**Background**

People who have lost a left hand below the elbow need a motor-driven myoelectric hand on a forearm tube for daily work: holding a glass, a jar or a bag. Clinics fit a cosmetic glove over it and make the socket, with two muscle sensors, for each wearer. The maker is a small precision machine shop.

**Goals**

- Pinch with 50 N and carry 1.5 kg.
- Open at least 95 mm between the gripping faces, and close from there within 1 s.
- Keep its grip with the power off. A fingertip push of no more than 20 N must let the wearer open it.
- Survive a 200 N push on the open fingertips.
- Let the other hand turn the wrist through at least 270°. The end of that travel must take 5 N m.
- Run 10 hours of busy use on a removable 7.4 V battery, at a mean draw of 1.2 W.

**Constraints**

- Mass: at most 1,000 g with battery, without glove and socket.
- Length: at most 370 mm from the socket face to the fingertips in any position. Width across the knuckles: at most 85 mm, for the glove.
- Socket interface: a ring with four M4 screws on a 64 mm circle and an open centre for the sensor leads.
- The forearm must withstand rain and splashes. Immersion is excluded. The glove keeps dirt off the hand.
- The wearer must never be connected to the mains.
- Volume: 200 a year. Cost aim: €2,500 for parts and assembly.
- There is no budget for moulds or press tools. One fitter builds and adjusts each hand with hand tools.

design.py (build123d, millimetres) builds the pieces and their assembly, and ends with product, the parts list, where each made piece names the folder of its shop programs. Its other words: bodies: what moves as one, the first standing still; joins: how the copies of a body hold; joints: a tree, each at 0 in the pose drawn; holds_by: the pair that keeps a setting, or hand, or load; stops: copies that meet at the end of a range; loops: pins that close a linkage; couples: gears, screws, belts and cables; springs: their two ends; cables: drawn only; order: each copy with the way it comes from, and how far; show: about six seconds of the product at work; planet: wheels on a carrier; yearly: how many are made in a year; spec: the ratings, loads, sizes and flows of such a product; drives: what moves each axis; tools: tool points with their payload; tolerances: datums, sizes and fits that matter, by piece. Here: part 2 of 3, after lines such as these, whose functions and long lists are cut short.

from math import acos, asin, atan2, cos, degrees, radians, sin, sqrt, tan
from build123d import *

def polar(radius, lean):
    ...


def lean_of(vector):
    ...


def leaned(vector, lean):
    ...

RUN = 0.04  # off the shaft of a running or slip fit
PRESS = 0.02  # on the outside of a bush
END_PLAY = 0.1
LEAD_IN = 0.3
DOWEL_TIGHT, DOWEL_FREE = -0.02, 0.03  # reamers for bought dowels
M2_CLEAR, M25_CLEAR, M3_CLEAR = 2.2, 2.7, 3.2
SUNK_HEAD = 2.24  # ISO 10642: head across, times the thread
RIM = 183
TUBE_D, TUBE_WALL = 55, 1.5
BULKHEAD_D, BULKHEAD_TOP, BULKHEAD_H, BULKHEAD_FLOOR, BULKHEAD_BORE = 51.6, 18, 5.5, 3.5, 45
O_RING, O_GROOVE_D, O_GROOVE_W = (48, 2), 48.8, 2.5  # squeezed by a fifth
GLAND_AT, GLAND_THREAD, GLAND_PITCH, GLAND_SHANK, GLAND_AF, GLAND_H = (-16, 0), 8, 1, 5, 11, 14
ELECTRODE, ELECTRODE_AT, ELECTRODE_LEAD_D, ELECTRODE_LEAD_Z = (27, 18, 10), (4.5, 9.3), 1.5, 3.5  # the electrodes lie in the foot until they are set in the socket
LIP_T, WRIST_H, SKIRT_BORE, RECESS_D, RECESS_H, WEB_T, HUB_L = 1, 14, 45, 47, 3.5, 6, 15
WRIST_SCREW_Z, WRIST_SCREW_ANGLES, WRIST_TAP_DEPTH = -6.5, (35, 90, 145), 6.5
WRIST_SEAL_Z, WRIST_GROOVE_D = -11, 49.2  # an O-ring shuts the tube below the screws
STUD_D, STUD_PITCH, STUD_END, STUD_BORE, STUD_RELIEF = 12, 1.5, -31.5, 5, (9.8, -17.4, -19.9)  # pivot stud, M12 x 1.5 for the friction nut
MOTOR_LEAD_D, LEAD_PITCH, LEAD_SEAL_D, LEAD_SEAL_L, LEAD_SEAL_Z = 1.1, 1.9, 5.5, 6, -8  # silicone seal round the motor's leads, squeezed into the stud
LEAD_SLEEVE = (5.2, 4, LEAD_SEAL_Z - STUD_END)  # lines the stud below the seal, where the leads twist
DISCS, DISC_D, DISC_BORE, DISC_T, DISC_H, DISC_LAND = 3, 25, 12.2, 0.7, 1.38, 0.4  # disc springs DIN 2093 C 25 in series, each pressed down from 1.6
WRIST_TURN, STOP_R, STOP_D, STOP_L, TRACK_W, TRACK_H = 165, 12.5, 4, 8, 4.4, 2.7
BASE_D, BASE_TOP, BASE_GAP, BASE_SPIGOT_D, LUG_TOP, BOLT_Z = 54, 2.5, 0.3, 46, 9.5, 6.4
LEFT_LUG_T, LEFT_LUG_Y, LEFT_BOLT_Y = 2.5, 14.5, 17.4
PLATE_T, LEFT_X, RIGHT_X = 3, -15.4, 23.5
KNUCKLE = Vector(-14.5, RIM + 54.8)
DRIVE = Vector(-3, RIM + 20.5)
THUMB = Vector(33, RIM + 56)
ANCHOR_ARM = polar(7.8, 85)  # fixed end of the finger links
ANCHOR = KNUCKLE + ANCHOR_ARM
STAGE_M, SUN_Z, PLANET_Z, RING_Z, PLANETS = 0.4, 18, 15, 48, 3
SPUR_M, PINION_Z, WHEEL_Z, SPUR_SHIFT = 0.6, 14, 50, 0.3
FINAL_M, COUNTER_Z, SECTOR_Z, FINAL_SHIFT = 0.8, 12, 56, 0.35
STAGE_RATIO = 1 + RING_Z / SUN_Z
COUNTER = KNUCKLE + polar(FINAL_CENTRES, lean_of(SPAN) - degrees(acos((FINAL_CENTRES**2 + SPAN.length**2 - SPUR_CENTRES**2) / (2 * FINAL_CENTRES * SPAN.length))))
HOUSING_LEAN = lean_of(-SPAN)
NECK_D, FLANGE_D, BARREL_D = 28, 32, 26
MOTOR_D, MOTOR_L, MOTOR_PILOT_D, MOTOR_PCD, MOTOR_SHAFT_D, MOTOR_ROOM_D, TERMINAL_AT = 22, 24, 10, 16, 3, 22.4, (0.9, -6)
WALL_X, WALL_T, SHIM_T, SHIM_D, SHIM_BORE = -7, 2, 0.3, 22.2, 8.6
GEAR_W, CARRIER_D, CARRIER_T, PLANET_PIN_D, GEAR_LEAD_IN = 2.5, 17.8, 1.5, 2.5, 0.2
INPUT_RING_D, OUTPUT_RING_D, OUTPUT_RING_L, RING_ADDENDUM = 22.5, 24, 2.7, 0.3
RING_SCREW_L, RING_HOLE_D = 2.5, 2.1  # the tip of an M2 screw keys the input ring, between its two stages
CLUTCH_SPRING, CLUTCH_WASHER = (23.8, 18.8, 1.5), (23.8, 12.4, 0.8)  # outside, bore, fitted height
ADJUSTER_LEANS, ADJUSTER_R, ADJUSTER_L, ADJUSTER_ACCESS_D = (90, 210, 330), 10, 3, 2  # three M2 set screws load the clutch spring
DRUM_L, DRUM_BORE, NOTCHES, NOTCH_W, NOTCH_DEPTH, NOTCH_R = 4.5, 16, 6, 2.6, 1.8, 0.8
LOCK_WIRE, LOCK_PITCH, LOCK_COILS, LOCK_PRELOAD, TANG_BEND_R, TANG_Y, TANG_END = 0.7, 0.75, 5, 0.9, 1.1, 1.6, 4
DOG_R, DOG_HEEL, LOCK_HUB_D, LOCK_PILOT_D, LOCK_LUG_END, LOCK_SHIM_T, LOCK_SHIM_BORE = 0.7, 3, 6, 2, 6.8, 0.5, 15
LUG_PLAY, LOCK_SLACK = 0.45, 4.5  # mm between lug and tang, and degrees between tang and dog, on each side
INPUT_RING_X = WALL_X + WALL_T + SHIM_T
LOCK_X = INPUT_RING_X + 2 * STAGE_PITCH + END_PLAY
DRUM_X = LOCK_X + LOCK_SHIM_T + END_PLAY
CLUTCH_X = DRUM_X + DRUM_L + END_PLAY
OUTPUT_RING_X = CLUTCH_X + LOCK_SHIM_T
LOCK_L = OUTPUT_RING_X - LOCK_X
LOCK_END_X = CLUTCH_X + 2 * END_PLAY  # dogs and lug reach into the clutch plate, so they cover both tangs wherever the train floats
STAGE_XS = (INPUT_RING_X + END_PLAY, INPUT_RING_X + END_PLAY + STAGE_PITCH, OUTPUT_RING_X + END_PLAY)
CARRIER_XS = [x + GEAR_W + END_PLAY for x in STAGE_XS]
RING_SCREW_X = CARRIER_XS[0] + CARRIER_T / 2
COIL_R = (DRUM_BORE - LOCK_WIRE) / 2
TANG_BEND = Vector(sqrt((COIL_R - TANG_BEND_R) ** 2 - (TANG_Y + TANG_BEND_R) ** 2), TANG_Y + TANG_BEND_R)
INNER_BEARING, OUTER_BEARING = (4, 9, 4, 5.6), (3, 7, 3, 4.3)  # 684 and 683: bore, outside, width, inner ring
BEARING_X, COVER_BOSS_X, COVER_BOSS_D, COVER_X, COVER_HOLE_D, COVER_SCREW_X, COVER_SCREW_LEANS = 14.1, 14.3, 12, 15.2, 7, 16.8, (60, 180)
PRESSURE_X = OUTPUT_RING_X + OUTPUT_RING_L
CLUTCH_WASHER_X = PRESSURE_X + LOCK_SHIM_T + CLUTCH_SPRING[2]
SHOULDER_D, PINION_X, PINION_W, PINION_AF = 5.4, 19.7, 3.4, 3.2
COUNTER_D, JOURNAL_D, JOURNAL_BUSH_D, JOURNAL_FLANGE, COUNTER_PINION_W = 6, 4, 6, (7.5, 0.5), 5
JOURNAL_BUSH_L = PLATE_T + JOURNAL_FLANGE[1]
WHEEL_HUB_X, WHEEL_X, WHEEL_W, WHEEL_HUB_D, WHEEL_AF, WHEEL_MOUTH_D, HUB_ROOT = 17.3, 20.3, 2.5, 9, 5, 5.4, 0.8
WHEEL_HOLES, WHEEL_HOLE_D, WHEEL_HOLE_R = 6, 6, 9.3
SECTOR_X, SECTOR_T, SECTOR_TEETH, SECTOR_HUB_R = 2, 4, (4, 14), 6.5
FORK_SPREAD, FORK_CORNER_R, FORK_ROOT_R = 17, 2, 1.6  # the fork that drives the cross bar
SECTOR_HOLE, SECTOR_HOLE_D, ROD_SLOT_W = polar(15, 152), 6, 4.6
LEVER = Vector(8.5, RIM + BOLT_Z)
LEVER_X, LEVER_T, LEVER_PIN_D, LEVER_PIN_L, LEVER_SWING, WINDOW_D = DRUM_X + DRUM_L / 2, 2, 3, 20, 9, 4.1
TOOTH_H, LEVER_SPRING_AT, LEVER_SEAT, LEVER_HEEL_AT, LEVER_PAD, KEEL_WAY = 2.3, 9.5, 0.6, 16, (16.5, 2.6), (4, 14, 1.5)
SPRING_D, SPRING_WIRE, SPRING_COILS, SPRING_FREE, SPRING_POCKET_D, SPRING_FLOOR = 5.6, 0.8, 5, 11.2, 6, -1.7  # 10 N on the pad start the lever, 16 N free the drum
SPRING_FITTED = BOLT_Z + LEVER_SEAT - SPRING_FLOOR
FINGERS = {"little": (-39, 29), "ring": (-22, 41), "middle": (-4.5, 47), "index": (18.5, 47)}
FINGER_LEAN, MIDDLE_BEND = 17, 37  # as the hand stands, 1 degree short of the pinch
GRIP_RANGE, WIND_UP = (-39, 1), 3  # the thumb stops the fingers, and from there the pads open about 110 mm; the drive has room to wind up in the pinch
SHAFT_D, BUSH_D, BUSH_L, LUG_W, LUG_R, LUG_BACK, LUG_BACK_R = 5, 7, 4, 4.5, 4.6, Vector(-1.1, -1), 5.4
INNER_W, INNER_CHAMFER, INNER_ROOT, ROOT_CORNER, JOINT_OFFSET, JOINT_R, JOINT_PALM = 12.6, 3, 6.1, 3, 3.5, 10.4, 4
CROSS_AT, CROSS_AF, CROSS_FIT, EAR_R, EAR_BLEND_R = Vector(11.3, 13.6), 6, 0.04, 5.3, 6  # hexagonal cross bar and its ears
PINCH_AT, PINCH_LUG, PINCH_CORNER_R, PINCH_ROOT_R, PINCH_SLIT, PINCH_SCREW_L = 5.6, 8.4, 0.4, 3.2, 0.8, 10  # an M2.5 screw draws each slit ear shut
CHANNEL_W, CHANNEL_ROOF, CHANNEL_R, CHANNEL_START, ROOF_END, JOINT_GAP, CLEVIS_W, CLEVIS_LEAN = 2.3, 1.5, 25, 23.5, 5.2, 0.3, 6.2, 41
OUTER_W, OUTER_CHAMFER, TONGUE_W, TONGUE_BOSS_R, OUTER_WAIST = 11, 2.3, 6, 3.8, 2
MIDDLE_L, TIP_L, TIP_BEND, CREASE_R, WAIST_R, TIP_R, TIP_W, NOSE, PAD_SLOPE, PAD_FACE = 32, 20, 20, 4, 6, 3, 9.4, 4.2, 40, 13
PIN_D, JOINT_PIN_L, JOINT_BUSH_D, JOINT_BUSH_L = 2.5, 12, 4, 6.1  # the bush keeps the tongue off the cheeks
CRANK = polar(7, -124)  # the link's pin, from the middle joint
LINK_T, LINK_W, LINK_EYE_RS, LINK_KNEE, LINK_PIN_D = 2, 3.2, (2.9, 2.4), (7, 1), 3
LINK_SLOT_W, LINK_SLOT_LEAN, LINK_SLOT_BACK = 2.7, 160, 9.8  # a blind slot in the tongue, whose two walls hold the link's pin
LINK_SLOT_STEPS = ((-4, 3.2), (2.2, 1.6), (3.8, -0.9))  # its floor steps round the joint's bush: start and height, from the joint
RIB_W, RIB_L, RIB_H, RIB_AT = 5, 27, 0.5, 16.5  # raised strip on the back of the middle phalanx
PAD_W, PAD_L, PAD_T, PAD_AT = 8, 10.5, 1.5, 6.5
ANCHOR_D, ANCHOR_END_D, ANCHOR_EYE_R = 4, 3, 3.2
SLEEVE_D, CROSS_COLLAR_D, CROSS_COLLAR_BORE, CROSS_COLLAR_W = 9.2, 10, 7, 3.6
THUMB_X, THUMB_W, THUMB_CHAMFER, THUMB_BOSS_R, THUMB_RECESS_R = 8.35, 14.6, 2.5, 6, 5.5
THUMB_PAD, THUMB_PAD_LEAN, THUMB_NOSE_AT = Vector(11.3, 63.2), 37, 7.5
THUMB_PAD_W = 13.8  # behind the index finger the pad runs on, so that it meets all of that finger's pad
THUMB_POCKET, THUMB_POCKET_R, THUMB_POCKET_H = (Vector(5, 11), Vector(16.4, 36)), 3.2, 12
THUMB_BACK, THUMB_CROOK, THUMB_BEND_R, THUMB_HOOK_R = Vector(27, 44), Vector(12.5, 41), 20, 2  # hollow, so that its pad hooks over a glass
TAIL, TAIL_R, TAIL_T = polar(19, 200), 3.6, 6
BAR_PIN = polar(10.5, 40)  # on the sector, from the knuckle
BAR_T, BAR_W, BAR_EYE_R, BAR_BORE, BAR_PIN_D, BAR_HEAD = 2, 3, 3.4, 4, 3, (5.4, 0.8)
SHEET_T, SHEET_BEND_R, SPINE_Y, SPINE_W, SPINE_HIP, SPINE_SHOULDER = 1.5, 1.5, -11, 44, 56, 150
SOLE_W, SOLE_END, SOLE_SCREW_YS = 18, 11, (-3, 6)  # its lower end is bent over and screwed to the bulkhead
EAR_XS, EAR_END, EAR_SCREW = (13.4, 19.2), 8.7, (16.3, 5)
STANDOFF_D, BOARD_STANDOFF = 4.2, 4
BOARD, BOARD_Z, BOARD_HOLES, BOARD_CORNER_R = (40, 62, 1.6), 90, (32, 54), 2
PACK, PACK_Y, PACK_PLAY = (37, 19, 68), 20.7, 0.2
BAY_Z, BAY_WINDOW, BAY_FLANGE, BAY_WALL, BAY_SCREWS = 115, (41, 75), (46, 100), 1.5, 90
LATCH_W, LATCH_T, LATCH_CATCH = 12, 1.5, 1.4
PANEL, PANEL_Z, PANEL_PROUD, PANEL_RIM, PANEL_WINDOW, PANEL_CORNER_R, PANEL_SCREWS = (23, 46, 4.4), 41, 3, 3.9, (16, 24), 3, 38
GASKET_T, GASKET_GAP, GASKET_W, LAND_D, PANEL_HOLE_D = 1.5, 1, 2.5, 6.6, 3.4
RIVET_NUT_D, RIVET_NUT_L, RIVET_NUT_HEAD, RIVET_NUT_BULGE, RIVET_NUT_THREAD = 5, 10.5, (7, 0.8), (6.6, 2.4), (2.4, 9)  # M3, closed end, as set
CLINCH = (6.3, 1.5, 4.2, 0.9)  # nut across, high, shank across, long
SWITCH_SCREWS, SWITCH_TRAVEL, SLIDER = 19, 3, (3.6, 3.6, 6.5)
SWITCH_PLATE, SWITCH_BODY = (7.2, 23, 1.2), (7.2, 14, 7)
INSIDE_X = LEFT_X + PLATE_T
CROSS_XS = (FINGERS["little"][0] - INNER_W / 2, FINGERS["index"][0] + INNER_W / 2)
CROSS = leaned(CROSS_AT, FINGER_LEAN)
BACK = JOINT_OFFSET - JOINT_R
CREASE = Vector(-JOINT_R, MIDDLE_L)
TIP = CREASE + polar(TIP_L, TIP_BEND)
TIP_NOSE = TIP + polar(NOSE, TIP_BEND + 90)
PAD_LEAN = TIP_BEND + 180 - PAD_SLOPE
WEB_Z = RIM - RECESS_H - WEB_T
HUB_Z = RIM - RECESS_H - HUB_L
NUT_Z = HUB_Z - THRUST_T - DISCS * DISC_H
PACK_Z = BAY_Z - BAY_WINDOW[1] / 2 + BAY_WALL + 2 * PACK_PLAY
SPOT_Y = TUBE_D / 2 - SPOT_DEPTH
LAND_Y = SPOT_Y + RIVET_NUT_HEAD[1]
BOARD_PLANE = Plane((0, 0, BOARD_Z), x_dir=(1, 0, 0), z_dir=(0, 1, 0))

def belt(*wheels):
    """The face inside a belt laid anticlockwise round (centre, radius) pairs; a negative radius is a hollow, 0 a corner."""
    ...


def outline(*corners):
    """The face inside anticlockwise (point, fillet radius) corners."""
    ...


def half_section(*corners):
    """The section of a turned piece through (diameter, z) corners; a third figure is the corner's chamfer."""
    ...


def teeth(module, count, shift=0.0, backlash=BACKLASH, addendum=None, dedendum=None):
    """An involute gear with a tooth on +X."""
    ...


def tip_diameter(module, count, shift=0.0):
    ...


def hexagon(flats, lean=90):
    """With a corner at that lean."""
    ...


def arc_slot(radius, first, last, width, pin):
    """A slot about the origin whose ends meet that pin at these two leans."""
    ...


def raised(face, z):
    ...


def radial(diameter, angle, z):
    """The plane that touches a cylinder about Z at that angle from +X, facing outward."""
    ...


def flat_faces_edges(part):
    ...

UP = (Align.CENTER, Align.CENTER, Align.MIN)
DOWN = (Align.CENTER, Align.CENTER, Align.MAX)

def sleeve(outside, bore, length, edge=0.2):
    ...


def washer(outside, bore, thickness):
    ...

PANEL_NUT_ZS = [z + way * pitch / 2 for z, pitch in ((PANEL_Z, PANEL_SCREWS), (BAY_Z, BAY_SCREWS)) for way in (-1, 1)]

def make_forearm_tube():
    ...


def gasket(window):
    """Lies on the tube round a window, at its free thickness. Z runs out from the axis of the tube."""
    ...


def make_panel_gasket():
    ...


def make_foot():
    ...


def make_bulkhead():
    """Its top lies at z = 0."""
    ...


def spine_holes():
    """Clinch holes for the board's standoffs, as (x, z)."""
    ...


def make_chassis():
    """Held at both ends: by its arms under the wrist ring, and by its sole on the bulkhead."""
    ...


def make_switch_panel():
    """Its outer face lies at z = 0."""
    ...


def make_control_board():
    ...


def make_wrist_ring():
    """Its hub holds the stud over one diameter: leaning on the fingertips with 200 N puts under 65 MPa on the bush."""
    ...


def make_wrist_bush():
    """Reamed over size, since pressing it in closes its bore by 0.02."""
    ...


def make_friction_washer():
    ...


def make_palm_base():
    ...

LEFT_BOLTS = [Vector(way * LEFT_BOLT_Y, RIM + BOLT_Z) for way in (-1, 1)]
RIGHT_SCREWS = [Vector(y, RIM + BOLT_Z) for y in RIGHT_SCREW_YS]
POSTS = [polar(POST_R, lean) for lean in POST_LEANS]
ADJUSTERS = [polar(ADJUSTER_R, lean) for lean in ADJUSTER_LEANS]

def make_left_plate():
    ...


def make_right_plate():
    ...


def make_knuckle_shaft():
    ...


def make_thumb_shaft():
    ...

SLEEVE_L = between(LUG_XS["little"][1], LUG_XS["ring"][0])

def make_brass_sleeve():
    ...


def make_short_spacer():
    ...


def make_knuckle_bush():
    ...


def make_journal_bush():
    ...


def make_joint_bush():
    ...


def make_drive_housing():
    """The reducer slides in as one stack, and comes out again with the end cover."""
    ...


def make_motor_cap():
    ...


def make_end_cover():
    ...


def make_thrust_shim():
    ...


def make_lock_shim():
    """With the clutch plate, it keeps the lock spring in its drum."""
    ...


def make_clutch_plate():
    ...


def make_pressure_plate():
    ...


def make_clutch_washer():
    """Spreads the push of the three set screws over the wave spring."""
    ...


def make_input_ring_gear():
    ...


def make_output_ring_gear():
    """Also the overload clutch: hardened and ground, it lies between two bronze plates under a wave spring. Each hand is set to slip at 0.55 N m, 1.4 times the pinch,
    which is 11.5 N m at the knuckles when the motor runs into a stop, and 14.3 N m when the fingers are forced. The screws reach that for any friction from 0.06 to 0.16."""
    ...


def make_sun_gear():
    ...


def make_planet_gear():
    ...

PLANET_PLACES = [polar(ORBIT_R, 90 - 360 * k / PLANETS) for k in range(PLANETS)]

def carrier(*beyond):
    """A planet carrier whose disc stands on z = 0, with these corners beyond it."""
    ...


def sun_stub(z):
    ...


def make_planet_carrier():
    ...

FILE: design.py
def make_lock_driver():
    """The second carrier. Its dogs push the spring's tangs together, which winds the spring off the drum."""
    with BuildPart() as part:
        add(carrier((0, CARRIER_T)))
        Hole((LOCK_PILOT_D + DOWEL_FREE) / 2)
        with BuildSketch(Plane.XY.offset(CARRIER_T)):
            for way in (-1, 1):
                SlotCenterPoint(*(leaned(Vector(x, way * TANG_BEND.Y), -way * LOCK_SLACK) for x in ((TANG_BEND.X + DOG_HEEL) / 2, DOG_HEEL)), 2 * DOG_R)
        extrude(amount=LOCK_END_X - CARRIER_XS[1] - CARRIER_T)
    return part.part


def make_lock_spring():
    """As it sits in the drum, wound in by its preload: it drags with 18 N mm, and holds more than the 210 at which the clutch slips. z = 0 is the middle of its first tang."""
    start = degrees(atan2(TANG_BEND.Y, TANG_BEND.X))
    rise = LOCK_PITCH * (LOCK_COILS - start / 180)
    with BuildPart() as part:
        with BuildLine() as path:
            coil = Edge.make_helix(LOCK_PITCH, rise, COIL_R).rotate(Axis.Z, start)
            add(coil)
            for end, way in ((0, -1), (1, 1)):
                z = rise * end + way * 0.03
                bend = TangentArc(coil @ end, (TANG_BEND.X, -way * TANG_Y, z), tangent=(coil % end) * way)
                Line(bend @ 1, bend @ 1 + (bend % 1) * (TANG_BEND.X - TANG_END))
        with BuildSketch(Plane(path.wire() @ 0, z_dir=path.wire() % 0)):
            Circle(LOCK_WIRE / 2)
        sweep(path=path.wire())
    return part.part


def lock_lug():
    with BuildSketch() as sketch:
        Circle(LOCK_HUB_D / 2)
        RectangleRounded(LOCK_LUG_END, 2 * (TANG_Y - LUG_PLAY) - LOCK_WIRE, 0.5, align=(Align.MIN, Align.CENTER))
        fillet(sketch.vertices().filter_by(lambda v: 1 < v.X < LOCK_HUB_D / 2), 1.05)
    return sketch.sketch.face()


def make_lock_hub():
    """Carries the last sun, whose seat begins at z = 0. Pushed from the fingers, its lug spreads the tangs and jams the spring in the drum."""
    pilot, tip = LOCK_PILOT_D - RUN / 2, -LOCK_L - CARRIER_T
    with BuildPart() as part:
        revolve(half_section((0, tip), (pilot, tip, 0.2), (pilot, -LOCK_L), (LOCK_HUB_D, -LOCK_L), (LOCK_HUB_D, 0), *sun_stub(0)), Axis.Z)
        extrude(raised(lock_lug(), -LOCK_L), LOCK_END_X - LOCK_X, dir=(0, 0, 1))
    return part.part


DRUM_D = INPUT_RING_D - 2 * RUN


def drum_notch():
    with BuildSketch() as sketch:
        with Locations((DRUM_D / 2, 0)):
            RectangleRounded(2 * NOTCH_DEPTH, NOTCH_W, NOTCH_R)
    return sketch.sketch.face()


def make_lock_drum():
    with BuildPart() as part:
        add(sleeve(DRUM_D, DRUM_BORE, DRUM_L, LEAD_IN))
        with BuildSketch():
            with PolarLocations(0, NOTCHES):
                add(drum_notch())
        extrude(amount=DRUM_L, mode=Mode.SUBTRACT)
    return part.part


def make_output_shaft():
    """The last carrier; z = 0 is the planets' side of its disc. A hexagon drives the pinion."""
    z = lambda x: x - CARRIER_XS[2]
    end, near, far = z(RIGHT_X + PLATE_T - END_PLAY), INNER_BEARING[0] - PRESS, OUTER_BEARING[0] - PRESS
    with BuildPart() as part:
        add(carrier((SHOULDER_D, CARRIER_T), (SHOULDER_D, z(BEARING_X)), (near, z(BEARING_X)), (near, z(PINION_X) - END_PLAY),
                    (far, z(PINION_X) - END_PLAY), (far, end, LEAD_IN), (0, end)))
        extrude(raised(hexagon(PINION_AF - RUN), z(PINION_X) - END_PLAY), RIGHT_X - PINION_X, dir=(0, 0, 1))
    return part.part


def make_pinion_spacer():
    return sleeve(SHOULDER_D + 0.2, INNER_BEARING[0] + 0.1, PINION_X - BEARING_X - INNER_BEARING[2], 0.1)


def make_drive_pinion():
    with BuildPart() as part:
        extrude(teeth(SPUR_M, PINION_Z, SPUR_SHIFT), PINION_W, dir=(0, 0, 1))
        Cylinder(OUTER_BEARING[3] / 2, RIGHT_X - PINION_X, align=UP)
        extrude(hexagon(PINION_AF), RIGHT_X - PINION_X, dir=(0, 0, 1), mode=Mode.SUBTRACT)
    return part.part


COUNTER_XS = (INSIDE_X + END_PLAY, RIGHT_X - JOURNAL_FLANGE[1] - END_PLAY)
COUNTER_PINION_X = SECTOR_X + (SECTOR_T - COUNTER_PINION_W) / 2


def make_countershaft():
    """A hexagon takes the wheel's torque: 85 MPa on its flanks in the pinch, 145 when the clutch slips."""
    journal, (left, right) = JOURNAL_D - RUN, COUNTER_XS
    with BuildPart() as part:
        revolve(half_section((0, left - JOURNAL_BUSH_L), (journal, left - JOURNAL_BUSH_L, LEAD_IN), (journal, left), (COUNTER_D, left, 0.2), (COUNTER_D, WHEEL_HUB_X), (journal, WHEEL_HUB_X),
                             (journal, right + JOURNAL_BUSH_L, LEAD_IN), (0, right + JOURNAL_BUSH_L)), Axis.Z)
        extrude(raised(teeth(FINAL_M, COUNTER_Z, FINAL_SHIFT), COUNTER_PINION_X), COUNTER_PINION_W, dir=(0, 0, 1))
        extrude(raised(hexagon(WHEEL_AF - RUN), WHEEL_HUB_X), right - END_PLAY - WHEEL_HUB_X, dir=(0, 0, 1))
    return part.part


WHEEL_HOLE_PLACES = [polar(WHEEL_HOLE_R, 360 * k / WHEEL_HOLES) for k in range(WHEEL_HOLES)]


def make_spur_wheel():
    with BuildPart() as part:
        extrude(raised(teeth(SPUR_M, WHEEL_Z, -SPUR_SHIFT), WHEEL_X), WHEEL_W, dir=(0, 0, 1))
        revolve(half_section((0, WHEEL_HUB_X), (WHEEL_HUB_D, WHEEL_HUB_X), (WHEEL_HUB_D, WHEEL_X, HUB_ROOT), (WHEEL_HUB_D + 3 * HUB_ROOT, WHEEL_X), (WHEEL_HUB_D, WHEEL_X + WHEEL_W),
                             (WHEEL_HUB_D, COUNTER_XS[1]), (0, COUNTER_XS[1])), Axis.Z)
        extrude(raised(hexagon(WHEEL_AF), WHEEL_HUB_X), COUNTER_XS[1] - WHEEL_HUB_X, dir=(0, 0, 1), mode=Mode.SUBTRACT)
        with Locations(Pos(0, 0, WHEEL_HUB_X) * Rot(180, 0, 0)):
            CounterSinkHole(JOURNAL_D / 2, WHEEL_MOUTH_D / 2, counter_sink_angle=90)
        with Locations(*WHEEL_HOLE_PLACES):
            Hole(WHEEL_HOLE_D / 2)
    return part.part


def sector_blank():
    """The sector before its teeth are cut. All but the teeth lies inside the root circle."""
    tip_r = tip_diameter(FINAL_M, SECTOR_Z, -FINAL_SHIFT) / 2
    root_r = tip_r - 2.25 * FINAL_M - 0.2
    first, last = (90 + 360 * (k + half) / SECTOR_Z for k, half in zip(SECTOR_TEETH, (-0.5, 0.5)))
    with BuildSketch() as sketch:
        prongs = [(polar(root_r - FORK_CORNER_R, lean_of(CROSS) + way * FORK_SPREAD), FORK_CORNER_R) for way in (1, -1)]
        add(belt(((0, 0), SECTOR_HUB_R), (polar(root_r, last), 0), (polar(root_r, first), 0), *prongs))
        with BuildLine():
            ThreePointArc(*(polar(tip_r, lean) for lean in (last, (first + last) / 2, first)))
            Polyline(polar(tip_r, first), (0, 0), polar(tip_r, last))
        make_face()
    return sketch.sketch.face()


def rod_slot():
    """Lets the anchor rod through, which never meets its ends."""
    return arc_slot(ANCHOR_ARM.length, lean_of(ANCHOR_ARM) - GRIP_RANGE[1] - 2 * WIND_UP, lean_of(ANCHOR_ARM) - GRIP_RANGE[0] + WIND_UP, ROD_SLOT_W, ANCHOR_D)


def fork_slot():
    """Its cheeks bear on two flats of the cross bar."""
    with BuildSketch() as sketch:
        with Locations(polar(CROSS.length + 0.4 * CROSS_AF, lean_of(CROSS))):
            RectangleRounded(CROSS_AF + CROSS_FIT, 2 * CROSS_AF, FORK_ROOT_R, rotation=-lean_of(CROSS))
    return sketch.sketch.face()


SECTOR_HOLES = {"bush": (Vector(0, 0), BUSH_D), "bar pin": (BAR_PIN, BAR_PIN_D + DOWEL_TIGHT)}


def make_sector_gear():
    with BuildPart() as part:
        extrude(sector_blank(), SECTOR_T, dir=(0, 0, 1))
        extrude(teeth(FINAL_M, SECTOR_Z, -FINAL_SHIFT, addendum=FINAL_M), SECTOR_T, dir=(0, 0, 1), mode=Mode.INTERSECT)
        for slot in (rod_slot(), fork_slot()):
            extrude(slot, SECTOR_T, dir=(0, 0, 1), mode=Mode.SUBTRACT)
        for centre, diameter in (*SECTOR_HOLES.values(), (SECTOR_HOLE, SECTOR_HOLE_D)):
            with Locations(centre):
                Hole(diameter / 2)
    return part.part


def make_release_lever():
    tooth = DRIVE - LEVER + Vector(DRUM_D / 2 - NOTCH_DEPTH, 0)
    low, high, nib, half = tooth.Y - TOOTH_H / 2, tooth.Y + TOOTH_H / 2, LEVER_SPRING_AT, SPRING_D / 2 - SPRING_WIRE - 0.4
    heel = (BASE_TOP - BOLT_Z + LEVER_HEEL_AT * sin(radians(LEVER_SWING))) / cos(radians(LEVER_SWING))
    with BuildPart() as part:
        extrude(outline(((-3.2, -5), 2), ((3.4, -5), 1), ((6, LEVER_SEAT), 0.4), ((nib - half, LEVER_SEAT), 0), ((nib - half, -1), 0.5), ((nib + half, -1), 0.5), ((nib + half, LEVER_SEAT), 0),
                        ((nib + 3.4, LEVER_SEAT), 0), ((nib + 4, heel), 0.4), ((LEVER_HEEL_AT, heel), 0), (LEVER_PAD, 1.5), ((6, 4.5), 2), ((6, high), 2),
                        ((tooth.X, high), 0.75), ((tooth.X, low), 0.75), ((2.2, low), 0), ((1.4, 7.5), 5), ((-3.2, 1.5), 2)), LEVER_T, dir=(0, 0, 1))
        Hole((LEVER_PIN_D + DOWEL_FREE) / 2)
    return part.part


def make_release_spring():
    return washer(SPRING_D, SPRING_D - 2 * SPRING_WIRE, SPRING_FITTED)


# Fingers and thumb; z = 0 is a finger's middle plane

def inner_crown(length):
    """The outline along which an inner segment is faceted: root, back and round end."""
    far = 3 * JOINT_R
    return belt(((BACK, INNER_ROOT), 0), ((far, INNER_ROOT), 0), ((far, length - JOINT_R), 0), ((JOINT_OFFSET, length), JOINT_R))


def channel_centres(length):
    """Centres of the arcs that bound channel and clevis: start and end of the link's channel, the undercut for the tongue, the end of the roof."""
    floor, joint = BACK + CHANNEL_ROOF + CHANNEL_R, Vector(JOINT_OFFSET, length)
    return [Vector(floor, CHANNEL_START), Vector(floor, length), joint + polar(CHANNEL_R - JOINT_R - JOINT_GAP, CLEVIS_LEAN), Vector(BACK, length - ROOF_END + CHANNEL_R)]


def cross_hole():
    return hexagon(CROSS_AF + CROSS_FIT, lean_of(CROSS_AT))


def on_ear(across, out):
    """A place on a finger's ear, from the cross bar: along the slit, and away from the knuckle."""
    return CROSS_AT + leaned(Vector(across, out), lean_of(CROSS_AT))


PINCH_SEATS = [Plane(on_ear(PINCH_AT, EAR_R) + Vector(0, 0, way * (INNER_W + CHANNEL_W) / 4), x_dir=(0, 0, 1), z_dir=CROSS_AT) for way in (-1, 1)]


def inner_palm_side(length):
    """The room on the palm side of an inner segment and round its ear."""
    palm, far, corner = JOINT_OFFSET + JOINT_PALM, 4 * JOINT_R, PINCH_CORNER_R
    blend = Vector(palm + EAR_BLEND_R, CROSS_AT.Y + EAR_R + EAR_BLEND_R)
    ear = [(CROSS_AT, -EAR_R), *((on_ear(PINCH_LUG - corner, way * (EAR_R - corner)), -corner) for way in (1, -1)), (on_ear(PINCH_LUG / 2, -EAR_R - PINCH_ROOT_R), PINCH_ROOT_R)]
    return belt(((ROOT_CORNER, 0), 0), ((far, 0), 0), ((far, length + far), 0), ((palm, length + far), 0), (blend, EAR_BLEND_R), *ear, ((ROOT_CORNER, INNER_ROOT), 0))


def inner_segment(length):
    start, end, *clevis = channel_centres(length)
    with BuildPart() as part:
        extrude(inner_crown(length), INNER_W / 2, both=True)
        chamfer(flat_faces_edges(part), INNER_CHAMFER)
        extrude(inner_palm_side(length), INNER_W, both=True, mode=Mode.SUBTRACT)
        extrude(belt((LUG_BACK, LUG_BACK_R), ((0, 0), LUG_R), ((ROOT_CORNER, INNER_ROOT), 0), ((BACK + 0.6, INNER_ROOT), 0)), LUG_W / 2, both=True)
        with BuildSketch():
            SlotCenterPoint((start + end) / 2, end, 2 * CHANNEL_R)
        extrude(amount=CHANNEL_W / 2, both=True, mode=Mode.SUBTRACT)
        with BuildSketch():
            with Locations(*clevis):
                Circle(CHANNEL_R)
        extrude(amount=CLEVIS_W / 2, both=True, mode=Mode.SUBTRACT)
        Hole(BUSH_D / 2)
        extrude(cross_hole().moved(Location(CROSS_AT)), INNER_W, both=True, mode=Mode.SUBTRACT)
        with Locations((JOINT_OFFSET, length)):
            Hole((PIN_D + DOWEL_TIGHT) / 2)
        with Locations(*PINCH_SEATS):
            Hole(2.5 / 2, 2 * EAR_R + 1)
            Hole(M25_CLEAR / 2, EAR_R)
        with Locations(Location(on_ear(PINCH_AT, 0), -lean_of(CROSS_AT))):
            Box(PINCH_LUG, PINCH_SLIT, INNER_W, mode=Mode.SUBTRACT)
    return part.part


def make_long_inner_finger():
    return inner_segment(FINGERS["index"][1])


def make_ring_inner_finger():
    return inner_segment(FINGERS["ring"][1])


def make_little_inner_finger():
    return inner_segment(FINGERS["little"][1])


def outer_crown():
    """The outline along which the outer segment is faceted: back, crease and tip."""
    far = 2 * JOINT_R
    return outline(((-JOINT_R, -far), 0), ((far, -far), 0), (TIP + polar(far, TIP_BEND + 90), 0), (TIP, TIP_R), (CREASE, CREASE_R))


def shoulder_room():
    """What the inner segment's cheeks sweep."""
    with BuildSketch() as sketch:
        Circle(JOINT_R + JOINT_GAP)
        with Locations((-JOINT_R + 2, 0)):
            RectangleRounded(8, 15, 2.6, align=(Align.CENTER, Align.CENTER))
    return sketch.sketch.face()


def tip_taper(way):
    corners = [(0, OUTER_W / 2), (2 * TIP_L, TIP_W - OUTER_W / 2), (2 * TIP_L, OUTER_W), (0, OUTER_W)]
    return Face(Wire.make_polygon([CREASE + polar(along, TIP_BEND) + Vector(0, 0, way * z) for along, z in corners]))


def link_slot_floors():
    """Each looks toward the mouth of the slot."""
    floors = []
    for start, height in LINK_SLOT_STEPS:
        with BuildSketch(Plane(polar(height, LINK_SLOT_LEAN), x_dir=polar(1, LINK_SLOT_LEAN + 90), z_dir=polar(1, LINK_SLOT_LEAN))) as sketch:
            with Locations((start, 0)):
                SlotOverall(LINK_SLOT_BACK - start, LINK_SLOT_W, align=(Align.MIN, Align.CENTER))
        floors.append(sketch.sketch.face())
    return floors


def finger_rib():
    with BuildSketch(Plane((-JOINT_R, RIB_AT, 0), x_dir=(0, 1, 0), z_dir=(-1, 0, 0))) as sketch:
        SlotOverall(RIB_L, RIB_W)
    return sketch.sketch.face()


def make_outer_finger():
    heel, far = TIP_NOSE + polar(PAD_FACE, PAD_LEAN), 3 * JOINT_R
    waist = heel + polar((heel.X - OUTER_WAIST) / sin(radians(TIP_BEND)), TIP_BEND + 180)
    with BuildPart() as part:
        extrude(outer_crown(), OUTER_W / 2, both=True)
        chamfer(flat_faces_edges(part), OUTER_CHAMFER)
        with BuildSketch():
            with Locations((-far, 0)):
                Rectangle(2 * far, far, align=(Align.MIN, Align.MAX))
            Circle(JOINT_R, mode=Mode.SUBTRACT)
            add(outline((polar(2 * JOINT_R, 206), 0), ((far, -far), 0), ((far, 2 * far), 0), (TIP_NOSE - polar(PAD_FACE, PAD_LEAN), 0), (heel, 3), (waist, WAIST_R), ((TONGUE_BOSS_R, -1), TONGUE_BOSS_R)))
        extrude(amount=OUTER_W, both=True, mode=Mode.SUBTRACT)
        for way in (-1, 1):
            extrude(raised(shoulder_room(), way * TONGUE_W / 2), OUTER_W, dir=(0, 0, way), mode=Mode.SUBTRACT)
        for way in (-1, 1):  # the last phalanx narrows toward the tip
            extrude(tip_taper(way), far, both=True, mode=Mode.SUBTRACT)
        extrude(finger_rib(), RIB_H)
        for floor in link_slot_floors():
            extrude(floor, 2 * JOINT_R, mode=Mode.SUBTRACT)
        Hole(JOINT_BUSH_D / 2)
        with Locations(CRANK):
            Hole((LINK_PIN_D + DOWEL_TIGHT) / 2)
    return part.part


def middle_joint(length):
    return KNUCKLE + leaned(Vector(JOINT_OFFSET, length), FINGER_LEAN)


def link_pin(length):
    return middle_joint(length) + leaned(CRANK, FINGER_LEAN + MIDDLE_BEND)


def link_holes(length):
    return [(Vector(0, 0), ANCHOR_D), (Vector(0, (link_pin(length) - ANCHOR).length), LINK_PIN_D + DOWEL_FREE)]


def finger_link(length):
    """Crosses the finger from the anchor rod to the outer segment; its knee clears the knuckle. It carries six times the pad's force:
    hardened and greased, it bears on its hardened pin with 50 MPa in the pinch, and 140 when the clutch slips."""
    holes = link_holes(length)
    knee = Vector(LINK_KNEE[1], LINK_KNEE[0])
    with BuildPart() as part:
        with BuildSketch():
            for (centre, _), radius in zip(holes, LINK_EYE_RS):
                SlotCenterPoint((centre + knee) / 2, knee, LINK_W)
                with Locations(centre):
                    Circle(radius)
        extrude(amount=LINK_T)
        for centre, diameter in holes:
            with Locations(centre):
                Hole(diameter / 2)
    return part.part


def make_long_link():
    return finger_link(FINGERS["index"][1])


def make_ring_link():
    return finger_link(FINGERS["ring"][1])


def make_little_link():
    return finger_link(FINGERS["little"][1])


def make_tip_pad():
    with BuildPart() as part:
        with BuildSketch():
            SlotOverall(PAD_L, PAD_W)
        extrude(amount=PAD_T)
    return part.part


def make_thumb_pad():
    with BuildPart() as part:
        with BuildSketch():
            SlotOverall(THUMB_PAD_W, PAD_L, rotation=90)
        extrude(amount=PAD_T)
    return part.part


def make_cross_bar():
    """Bright-drawn hexagon, EN 10278 h11, so never over size; clamped in the ears of the four fingers. It passes the grip from finger to finger in torsion, so the knuckle bushes are not cocked."""
    first, last = CROSS_XS
    with BuildPart() as part:
        extrude(raised(hexagon(CROSS_AF), first), last - first, dir=(0, 0, 1))
        revolve(half_section((0, first), (CROSS_COLLAR_BORE, first, 0.8), (CROSS_COLLAR_BORE, last, 0.8), (0, last)), Axis.Z, mode=Mode.INTERSECT)
    return part.part


def make_cross_collar():
    """Sets the place of the cross bar in the index finger before its ears are clamped."""
    with BuildPart() as part:
        add(sleeve(CROSS_COLLAR_D, CROSS_COLLAR_BORE, CROSS_COLLAR_W))
        with BuildSketch(radial(CROSS_COLLAR_D, 90, CROSS_COLLAR_W / 2)):
            Circle(2 / 2)
        extrude(amount=-CROSS_COLLAR_D / 2, mode=Mode.SUBTRACT)
    return part.part


THUMB_NOSE = THUMB_PAD + polar(THUMB_NOSE_AT, THUMB_PAD_LEAN)
THUMB_TIP = THUMB_NOSE + polar(NOSE + 1, 100)
THUMB_LUG_Z = INSIDE_X + 2 * SLEEVE_L + 3 * END_PLAY - THUMB_X
THUMB_BUSH_ZS = (THUMB_LUG_Z, RIGHT_X - END_PLAY - BUSH_L - THUMB_X)  # the second stands proud, and keeps the thumb off the right plate


def thumb_crown():
    """The outline along which the thumb is faceted: back and tip."""
    heel = polar(THUMB_BOSS_R + 0.5, 115)
    low = heel + (heel - THUMB_BACK)
    return outline((low, 0), (THUMB_BACK, THUMB_BEND_R), (THUMB_TIP, 0), (THUMB_TIP + polar(45, -80), 0), ((-30, low.Y), 0))


def thumb_recess():
    """Room for the brass sleeve, open toward the fingers."""
    return belt(((0, 0), THUMB_RECESS_R), ((-3 * THUMB_BOSS_R, 0), THUMB_RECESS_R + 3))


def tail_step():
    return outline(((-20, -8), 0), ((-20, -30), 0), ((10, -30), 0), ((10, -8), 0))


def thumb_pocket():
    return belt(*((centre, THUMB_POCKET_R) for centre in THUMB_POCKET))


def make_thumb():
    """Its left face lies at z = 0."""
    hook = THUMB_PAD - polar(PAD_L / 2, THUMB_PAD_LEAN) + polar(THUMB_HOOK_R, THUMB_PAD_LEAN + 90)
    past = THUMB_NOSE + polar(8, THUMB_PAD_LEAN)
    with BuildPart() as part:
        extrude(thumb_crown(), THUMB_W, dir=(0, 0, 1))
        chamfer(flat_faces_edges(part), THUMB_CHAMFER)
        extrude(belt((TAIL, TAIL_R), ((20, -2), 0), ((40, past.Y), 0), (past, 0), (hook, THUMB_HOOK_R), (THUMB_CROOK - Vector(THUMB_BEND_R, 0), -THUMB_BEND_R), ((0, 0), THUMB_BOSS_R)), THUMB_W, dir=(0, 0, 1), mode=Mode.INTERSECT)
        extrude(thumb_recess(), THUMB_LUG_Z, dir=(0, 0, 1), mode=Mode.SUBTRACT)
        extrude(raised(tail_step(), TAIL_T), THUMB_W, dir=(0, 0, 1), mode=Mode.SUBTRACT)
        extrude(raised(thumb_pocket(), THUMB_W), THUMB_POCKET_H, dir=(0, 0, -1), mode=Mode.SUBTRACT)
        Hole(BUSH_D / 2)
        with Locations(TAIL):
            Hole((BAR_PIN_D + DOWEL_TIGHT) / 2)
    return part.part


BAR = THUMB + TAIL - KNUCKLE - BAR_PIN
BAR_HOLES = [(Vector(0, y), BAR_BORE) for y in (0, BAR.length)]
BAR_X = (SECTOR_X + SECTOR_T + THUMB_X - BAR_T) / 2


def make_thumb_bar():
    with BuildPart() as part:
        with BuildSketch():
            Rectangle(BAR_W, BAR.length, align=(Align.CENTER, Align.MIN))
            with Locations(*(centre for centre, _ in BAR_HOLES)):
                Circle(BAR_EYE_R)
        extrude(amount=BAR_T)
        for centre, diameter in BAR_HOLES:
            with Locations(centre):
                Hole(diameter / 2)
    return part.part


def make_bar_pin():
    """Its shoulder bears at z = 0."""
    neck, length = BAR_X + BAR_T + END_PLAY - SECTOR_X - SECTOR_T, SECTOR_T - END_PLAY
    with BuildPart() as part:
        revolve(half_section((0, -length), (BAR_PIN_D, -length, LEAD_IN), (BAR_PIN_D, 0), (BAR_BORE - RUN, 0), (BAR_BORE - RUN, neck), (BAR_HEAD[0], neck),
                             (BAR_HEAD[0], neck + BAR_HEAD[1], 0.2), (0, neck + BAR_HEAD[1])), Axis.Z)
    return part.part


# Bought parts

def screw(d, length, head, key):
    """head: its corners above or in the work; key: across flats of its socket."""
    with BuildPart() as part:
        revolve(half_section((0, -length), (d, -length, 0.12 * d), *head), Axis.Z)
        with BuildSketch(Plane.XY.offset(head[-1][1])):
            RegularPolygon(key / 2, 6, major_radius=False)
        extrude(amount=-0.4 * d, mode=Mode.SUBTRACT)
    return part.part


def sunk_screw(d, length):
    return screw(d, length, [(d, -(SUNK_HEAD - 1) * d / 2), (SUNK_HEAD * d, 0), (0, 0)], 0.62 * d)


def button_screw(d, length):
    across, high = 1.88 * d, 0.55 * d
    return screw(d, length, [(d, 0), (across, 0), (across, 0.15 * high), (0.8 * across, 0.65 * high), (0.45 * across, high), (0, high)], 0.62 * d)


def cap_screw(d, length):
    return screw(d, length, [(d, 0), (1.5 * d + 0.8, 0), (1.5 * d + 0.8, d, 0.1 * d), (0, d)], 0.78 * d)


def set_screw(d, length):
    return screw(d, length, [(d, 0), (0, 0)], d / 2)


def pan_screw(d, length):
    return screw(d, length, [(d, 0), (2 * d, 0), (2 * d, 0.35 * d), (1.2 * d, 0.8 * d), (0, 0.8 * d)], 0.5 * d)


def disc_spring():
    """As pressed; its outer edge stands on z = 0."""
    with BuildPart() as part:
        revolve(half_section((DISC_D - 2 * DISC_LAND, 0), (DISC_D, 0), (DISC_D, DISC_T), (DISC_BORE + 2 * DISC_LAND, DISC_H), (DISC_BORE, DISC_H), (DISC_BORE, DISC_H - DISC_T)), Axis.Z)
    return part.part


def nut(d, flats, height):
    with BuildPart() as part:
        with BuildSketch():
            RegularPolygon(flats / 2, 6, major_radius=False)
        extrude(amount=height)
        revolve(half_section((d, 0), (1.2 * flats, 0, 0.1 * flats), (1.2 * flats, height, 0.1 * flats), (d, height)), Axis.Z, mode=Mode.INTERSECT)
    return part.part


def dowel(d, length):
    with BuildPart() as part:
        revolve(half_section((0, 0), (d, 0, d / 10), (d, length, d / 10), (0, length)), Axis.Z)
    return part.part

def bearing_rings(bore, outside, width, inner):
    return washer(inner, bore, width), washer(outside, inner + 0.2, width)


def make_motor_stator():
    """Its mounting face lies at z = 0."""
    with BuildPart() as part:
        revolve(half_section((0, -MOTOR_L), (MOTOR_D, -MOTOR_L, 0.4), (MOTOR_D, 0, 0.3), (MOTOR_PILOT_D - RUN, 0), (MOTOR_PILOT_D - RUN, 1.5), (MOTOR_SHAFT_D + RUN, 1.5), (MOTOR_SHAFT_D + RUN, 4 - MOTOR_L), (0, 4 - MOTOR_L)), Axis.Z)
        with GridLocations(MOTOR_PCD, 0, 2, 1):
            Hole(2 / 2, 3.5)
        with Locations(*((way * TERMINAL_AT[0], TERMINAL_AT[1], -MOTOR_L) for way in (-1, 1))):
            Box(1.2, 0.4, 1.8, align=DOWN)
    return part.part


def make_motor_rotor():
    with BuildPart() as part:
        with Locations((0, 0, STAGE_XS[0] + GEAR_W - WALL_X)):
            Cylinder(MOTOR_SHAFT_D / 2, STAGE_XS[0] + GEAR_W - WALL_X + MOTOR_L - 4.1, align=DOWN)
    return part.part


def make_battery_pack():
    with BuildPart() as part:
        with BuildSketch():
            SlotOverall(*PACK[:2])
        extrude(amount=PACK[2])
        fillet(flat_faces_edges(part), 1)
    return part.part


def make_battery_frame():
    """Sold with the pack, which hooks under its lip, meets three spring contacts there and is held by the latch. Z runs out from the axis of the tube."""
    floor, top, face = PACK_Y - PACK[1] / 2, PACK_Y + PACK[1] / 2 + END_PLAY, TUBE_D / 2 + PANEL_PROUD
    (width, length), low = (side - 2 * PACK_PLAY for side in BAY_WINDOW), PACK_Z - BAY_Z
    high = low + PACK[2]
    with BuildPart() as part:
        with BuildSketch():
            RectangleRounded(*BAY_FLANGE, 4)
        extrude(amount=face)
        Cylinder(TUBE_D / 2 + GASKET_GAP, 2 * length, rotation=(90, 0, 0), mode=Mode.SUBTRACT)
        with Locations((0, 0, face)), GridLocations(0, BAY_SCREWS, 1, 2):
            Cylinder(LAND_D / 2, face - LAND_Y, align=DOWN)
        with BuildSketch(Plane.XY.offset(floor - BAY_WALL)):
            RectangleRounded(width, length, PANEL_CORNER_R)
        extrude(amount=face - floor + BAY_WALL)
        Cylinder(face + PACK_PLAY, 2 * length, rotation=(90, 0, 0), mode=Mode.INTERSECT)
        with BuildSketch(Plane.XY.offset(floor)):
            RectangleRounded(width - 2 * BAY_WALL, length - 2 * BAY_WALL, 1)
        extrude(amount=face, mode=Mode.SUBTRACT)
        with BuildSketch(Plane.YZ):
            Polygon((high, floor), (high + LATCH_T, floor), (high + LATCH_T, top + 3), (high, top + 3), (high - LATCH_CATCH, top), (high, top), align=None)
            Polygon((low - 2 * LATCH_T, top - 1), (low - PACK_PLAY, top - 1), (low - PACK_PLAY, top), (low + 2, top), (low + 2, top + LATCH_T), (low - LATCH_T, top + LATCH_T), align=None)
        extrude(amount=LATCH_W / 2, both=True)
        with Locations((0, 0, face)), GridLocations(0, BAY_SCREWS, 1, 2):
            Hole(PANEL_HOLE_D / 2)
    return part.part


def make_clinch_nut():
    across, height, shank_d, shank_l = CLINCH
    with BuildPart() as part:
        revolve(half_section((3, -shank_l), (shank_d, -shank_l), (shank_d, 0), (across, 0), (across, height), (3, height)), Axis.Z)
    return part.part


def make_rivet_nut():
    """Its head bears at z = 0. It is set from outside, and its bulge folds against the curve of the tube's bore."""
    (head_d, head_t), (bulge_d, bulge_end), (thread_start, thread_end) = RIVET_NUT_HEAD, RIVET_NUT_BULGE, RIVET_NUT_THREAD
    with BuildPart() as part:
        Cylinder(bulge_d / 2, bulge_end, align=DOWN)
        Hole(PANEL_HOLE_D / 2)
        with Locations((0, 0, -SPOT_Y)):
            Cylinder(TUBE_D / 2 - TUBE_WALL, TUBE_D, rotation=(90, 0, 0), mode=Mode.INTERSECT)
        revolve(half_section((PANEL_HOLE_D, head_t), (head_d, head_t), (head_d, 0), (RIVET_NUT_D, 0), (RIVET_NUT_D, -RIVET_NUT_L, 0.5), (0, -RIVET_NUT_L),
                             (0, -thread_end), (3, -thread_end), (3, -thread_start), (PANEL_HOLE_D, -thread_start)), Axis.Z)
    return part.part


def make_o_ring():
    """As stretched on its groove, at its free thickness."""
    with BuildPart() as part:
        Torus((O_GROOVE_D + O_RING[1]) / 2, O_RING[1] / 2)
    return part.part


def make_lead_seal():
    with BuildPart() as part:
        Cylinder(LEAD_SEAL_D / 2, LEAD_SEAL_L, align=UP)
        with GridLocations(0, LEAD_PITCH, 1, 2):
            Hole(MOTOR_LEAD_D / 2)
    return part.part


def make_cable_gland():
    """Its hexagon bears at z = 0."""
    with BuildPart() as part:
        revolve(half_section((0, -GLAND_SHANK), (GLAND_THREAD, -GLAND_SHANK, 0.5), (GLAND_THREAD, 5), (GLAND_AF, 5), (GLAND_AF, GLAND_H, 2), (0, GLAND_H)), Axis.Z)
        extrude(hexagon(GLAND_AF, 0), 3)
        with GridLocations(0, LEAD_PITCH, 1, 2):
            Hole(ELECTRODE_LEAD_D / 2)
    return part.part


def make_electrode():
    with BuildPart() as part:
        with BuildSketch():
            RectangleRounded(*ELECTRODE[:2], 2)
        extrude(amount=ELECTRODE[2] - 0.4)
        with BuildSketch():
            with GridLocations(9, 0, 3, 1):
                RectangleRounded(4.5, 12, 1)
        extrude(amount=ELECTRODE[2])
    return part.part


def make_switch_body():
    with BuildPart() as part:
        Box(*SWITCH_PLATE, align=DOWN)
        Box(*SWITCH_BODY, align=DOWN)
        Box(SLIDER[0] + 0.1, SLIDER[1] + SWITCH_TRAVEL, 2, align=DOWN, mode=Mode.SUBTRACT)
        with GridLocations(0, SWITCH_SCREWS, 1, 2):
            Hole(2 / 2)
    return part.part


def make_switch_slider():
    with BuildPart() as part:
        with Locations((0, 0, -2)):
            Box(*SLIDER[:2], SLIDER[2] + 2, align=UP)
    return part.part


# Placing

def side(x, at=Vector(0, 0), lean=0.0):
    """Puts a piece that is drawn in side view at station x."""
    return Location(Plane.YZ) * Location((at.X, at.Y, x), (0, 0, -lean))


def rear(x, y, z):
    """Puts a piece upright in the tube, facing the palm side."""
    return Location(Plane((x, y, z), x_dir=(-1, 0, 0), z_dir=(0, 1, 0)))


def pad_seat(at, lean):
    return Location(Plane(at, x_dir=polar(1, lean), z_dir=polar(1, lean - 90)))


def meshed(lean, count, centre, other_count, other_centre):
    """The lean at which a gear meshes with one that stands at that lean."""
    line = lean_of(other_centre - centre)
    return line + 90 + 180 / other_count - (lean + 90 - line) * count / other_count


FLIP = Rot(180, 0, 0)
COUNTER_LEAN = meshed(0, SECTOR_Z, KNUCKLE, COUNTER_Z, COUNTER)
OUTPUT_LEAN = meshed(COUNTER_LEAN, WHEEL_Z, COUNTER, PINION_Z, DRIVE) % (360 / PINION_Z)
CARRIER_LEANS = [OUTPUT_LEAN * STAGE_RATIO**k for k in (2, 1, 0)]
PLANET_SEATS = [(x, DRIVE + leaned(place, lean), lean * (1 - RING_Z / PLANET_Z) - 360 * k / PLANETS) for x, lean in zip(STAGE_XS, CARRIER_LEANS) for k, place in enumerate(PLANET_PLACES)]
INNERS = {name: side(x, KNUCKLE, FINGER_LEAN) for name, (x, _) in FINGERS.items()}
OUTERS = {name: side(x, middle_joint(length), FINGER_LEAN + MIDDLE_BEND) for name, (x, length) in FINGERS.items()}
LINKS = {name: side(x - LINK_T / 2, ANCHOR, lean_of(link_pin(length) - ANCHOR)) for name, (x, length) in FINGERS.items()}
HOUSING = side(0, DRIVE, HOUSING_LEAN)
PANEL_PLACE = rear(0, TUBE_D / 2 + PANEL_PROUD, PANEL_Z)
SWITCH_PLACE = PANEL_PLACE * Pos(0, 0, -PANEL[2])
BOARD_PLACE = Location(BOARD_PLANE.offset(SPINE_Y + BOARD_STANDOFF))
DISC_PLACES = [Pos(0, 0, NUT_Z + k * DISC_H) if k % 2 else Pos(0, 0, NUT_Z + (k + 1) * DISC_H) * FLIP for k in reversed(range(DISCS))]
THUMB_PLACE = side(THUMB_X, THUMB)
COLLAR_LEAN = lean_of(CROSS) - 30
COLLAR_PLACE = side(FINGERS["index"][0] - INNER_W / 2 - CROSS_COLLAR_W, KNUCKLE + CROSS, COLLAR_LEAN)

if __name__ == "__main__":
    knuckle_bush, brass_sleeve, short_spacer = make_knuckle_bush(), make_brass_sleeve(), make_short_spacer()
    long_inner, outer, long_link, pad, joint_bush = make_long_inner_finger(), make_outer_finger(), make_long_link(), make_tip_pad(), make_joint_bush()
    sun, planet, planet_pin, journal_bush, bar_pin = make_sun_gear(), make_planet_gear(), dowel(PLANET_PIN_D, 4), make_journal_bush(), make_bar_pin()
    joint_pin, crank_pin, pinch_screw, rivet_nut = dowel(PIN_D, JOINT_PIN_L), dowel(LINK_PIN_D, TONGUE_W), button_screw(2.5, PINCH_SCREW_L), make_rivet_nut()
    button, sunk, small_sunk, shaft_nut = button_screw(2.5, 6), sunk_screw(2.5, 8), sunk_screw(2, 5), nut(3, 5.5, 2.4)
    inner_rings, outer_rings = bearing_rings(*INNER_BEARING), bearing_rings(*OUTER_BEARING)
    assembly = Compound(children=[
        Location() * make_forearm_tube(),  # Forearm tube-1
        Location() * make_foot(),  # Foot-1
        Location() * make_chassis(),  # Chassis-1
        *[Pos(way * EAR_SCREW[0], EAR_SCREW[1], WEB_Z - SHEET_T) * FLIP * button for way in (-1, 1)],  # Chassis screw
        *[rear(x, SPINE_Y, z) * washer(STANDOFF_D, 3, BOARD_STANDOFF) for x, z in spine_holes()],  # Board standoff
        BOARD_PLACE * make_control_board(),  # Control board-1
        *[rear(x, SPINE_Y + BOARD_STANDOFF + BOARD[2], z) * button_screw(3, 5) for x, z in spine_holes()],  # Board screw
        rear(0, 0, BAY_Z) * make_battery_frame(),  # Battery frame-1
        Pos(0, PACK_Y, PACK_Z) * make_battery_pack(),  # Battery pack-1
        rear(0, 0, BAY_Z) * gasket(BAY_WINDOW),  # Battery gasket-1
        PANEL_PLACE * make_switch_panel(),  # Switch panel-1
        rear(0, 0, PANEL_Z) * make_panel_gasket(),  # Panel gasket-1
        *[rear(0, TUBE_D / 2 + PANEL_PROUD, z) * button_screw(3, 10) for z in PANEL_NUT_ZS],  # Panel screw
        *[rear(0, SPOT_Y, z) * rivet_nut for z in PANEL_NUT_ZS],  # Panel nut
        SWITCH_PLACE * make_switch_body(),  # Switch body-1
        SWITCH_PLACE * Pos(0, SWITCH_TRAVEL / 2) * make_switch_slider(),  # Switch slider-1
        *[PANEL_PLACE * Pos(0, way * SWITCH_SCREWS / 2) * sunk_screw(2, 6) for way in (-1, 1)],  # Switch screw
        Pos(0, 0, BULKHEAD_TOP) * make_bulkhead(),  # Bulkhead-1
        *[Pos(0, 0, z) * make_o_ring() for z in (BULKHEAD_TOP - BULKHEAD_H / 2, RIM + WRIST_SEAL_Z)],  # O-ring
        *[Pos(0, y, BULKHEAD_TOP + SHEET_T) * make_clinch_nut() for y in SOLE_SCREW_YS],  # Chassis nut
        *[Pos(0, y, BULKHEAD_TOP - BULKHEAD_FLOOR) * FLIP * button_screw(3, 10) for y in SOLE_SCREW_YS],  # Bulkhead screw
        Pos(*GLAND_AT, BULKHEAD_TOP) * make_cable_gland(),  # Cable gland-1
        *[Pos(ELECTRODE_AT[0], way * ELECTRODE_AT[1]) * make_electrode() for way in (-1, 1)],  # Electrode
        Pos(0, 0, RIM) * make_wrist_ring(),  # Wrist ring-1
        *[Location(radial(TUBE_D, angle, RIM + WRIST_SCREW_Z)) * button for angle in WRIST_SCREW_ANGLES],  # Wrist screw
        Pos(0, 0, HUB_Z) * make_wrist_bush(),  # Wrist bush-1
        Pos(0, 0, RIM - RECESS_H) * make_friction_washer(),  # Friction washer-1
        *[place * disc_spring() for place in DISC_PLACES],  # Disc spring
        Pos(0, 0, NUT_Z) * FLIP * nut(STUD_D, 18, 6),  # Wrist nut, thread lock-1
        Pos(0, 0, RIM) * make_palm_base(),  # Palm base-1
        Pos(0, 0, RIM + STUD_END) * washer(*LEAD_SLEEVE),  # Lead sleeve-1
        Pos(0, 0, RIM + LEAD_SEAL_Z) * make_lead_seal(),  # Lead seal-1
        Pos(0, STOP_R, RIM + BASE_TOP - 0.2 - STOP_L) * dowel(STOP_D, STOP_L),  # Wrist stop pin-1
        side(LEFT_X) * make_left_plate(),  # Left plate-1
        side(RIGHT_X) * make_right_plate(),  # Right plate-1
        side(LEFT_X - LEFT_LUG_T, LEFT_BOLTS[0]) * FLIP * cap_screw(2.5, 10),  # Plate bolt-1
        side(INSIDE_X, LEFT_BOLTS[0]) * nut(2.5, 5, 2),  # Plate nut-1
        side(LEFT_X - LEFT_LUG_T, LEFT_BOLTS[1]) * FLIP * button,  # Lug screw-1
        *[side(RIGHT_X + PLATE_T, at) * sunk for at in RIGHT_SCREWS],  # Plate screw
        *[side(x, COUNTER) * journal_bush for x in (LEFT_X, RIGHT_X)],  # Journal bush
        HOUSING * make_drive_housing(),  # Drive housing-1
        HOUSING * make_motor_cap(),  # Motor cap-1
        HOUSING * Pos(0, 0, WALL_X) * make_motor_stator(),  # Motor stator-1
        HOUSING * Pos(0, 0, WALL_X) * make_motor_rotor(),  # Motor rotor-1
        *[HOUSING * Pos(way * MOTOR_PCD / 2, 0, WALL_X + WALL_T) * small_sunk for way in (-1, 1)],  # Motor screw, thread lock
        side(WALL_X + WALL_T, DRIVE) * make_thrust_shim(),  # Thrust shim-1
        side(INPUT_RING_X, DRIVE) * make_input_ring_gear(),  # Input ring gear-1
        side(0, DRIVE) * Location(radial(BARREL_D, 0, RING_SCREW_X)) * pan_screw(2, RING_SCREW_L),  # Ring screw-1
        side(LOCK_X, DRIVE) * make_lock_shim(),  # Lock shim-1
        side(CLUTCH_X, DRIVE) * make_clutch_plate(),  # Clutch plate-1
        side(OUTPUT_RING_X, DRIVE) * make_output_ring_gear(),  # Output ring gear-1
        side(PRESSURE_X, DRIVE) * make_pressure_plate(),  # Pressure plate-1
        side(PRESSURE_X + LOCK_SHIM_T, DRIVE) * washer(*CLUTCH_SPRING),  # Clutch spring-1
        side(CLUTCH_WASHER_X, DRIVE) * make_clutch_washer(),  # Clutch washer-1
        *[side(CLUTCH_WASHER_X + CLUTCH_WASHER[2] + ADJUSTER_L, DRIVE + at) * set_screw(2, ADJUSTER_L) for at in ADJUSTERS],  # Clutch screw, thread lock
        *[side(x - END_PLAY * (k > 0), DRIVE, lean * STAGE_RATIO) * sun for k, (x, lean) in enumerate(zip(STAGE_XS, CARRIER_LEANS))],  # Sun gear
        *[side(x, at, lean) * planet for x, at, lean in PLANET_SEATS],  # Planet gear
        *[side(x + END_PLAY, at) * planet_pin for x, at, _ in PLANET_SEATS],  # Planet pin
        side(CARRIER_XS[0], DRIVE, CARRIER_LEANS[0]) * make_planet_carrier(),  # Planet carrier-1
        side(CARRIER_XS[1], DRIVE, CARRIER_LEANS[1]) * make_lock_driver(),  # Lock driver-1
        side(DRUM_X + 0.43, DRIVE, CARRIER_LEANS[1] - LOCK_SLACK) * make_lock_spring(),  # Lock spring-1
        side(OUTPUT_RING_X, DRIVE, CARRIER_LEANS[1] - 2 * LOCK_SLACK) * make_lock_hub(),  # Lock hub-1
        side(DRUM_X, DRIVE) * make_lock_drum(),  # Lock drum-1
        side(CARRIER_XS[2], DRIVE, OUTPUT_LEAN) * make_output_shaft(),  # Output shaft-1
        side(0, DRIVE) * make_end_cover(),  # End cover-1
        *[side(0, DRIVE) * Location(radial(BARREL_D, 90 - lean, COVER_SCREW_X)) * cap_screw(2, 4) for lean in COVER_SCREW_LEANS],  # Cover screw, thread lock
        *[side(RIGHT_X + PLATE_T, DRIVE + post) * button for post in POSTS],  # Post screw, thread lock
        side(BEARING_X, DRIVE) * inner_rings[0],  # Cover bearing inner-1
        side(BEARING_X, DRIVE) * inner_rings[1],  # Cover bearing outer-1
        side(RIGHT_X, DRIVE) * outer_rings[0],  # Plate bearing inner-1
        side(RIGHT_X, DRIVE) * outer_rings[1],  # Plate bearing outer-1
        side(BEARING_X + INNER_BEARING[2], DRIVE) * make_pinion_spacer(),  # Pinion spacer-1
        side(PINION_X, DRIVE, OUTPUT_LEAN) * make_drive_pinion(),  # Drive pinion-1
        side(0, COUNTER, COUNTER_LEAN) * make_countershaft(),  # Countershaft-1
        side(0, COUNTER, COUNTER_LEAN) * make_spur_wheel(),  # Spur wheel-1
        side(LEVER_X - LEVER_T / 2, LEVER) * make_release_lever(),  # Release lever-1
        side(RIGHT_X - END_PLAY - LEVER_PIN_L, LEVER) * dowel(LEVER_PIN_D, LEVER_PIN_L),  # Lever pin-1
        Pos(LEVER_X, LEVER.X + LEVER_SPRING_AT, RIM + SPRING_FLOOR) * make_release_spring(),  # Release spring-1
        side(0, KNUCKLE) * make_knuckle_shaft(),  # Knuckle shaft-1
        side(0, THUMB) * make_thumb_shaft(),  # Thumb shaft-1
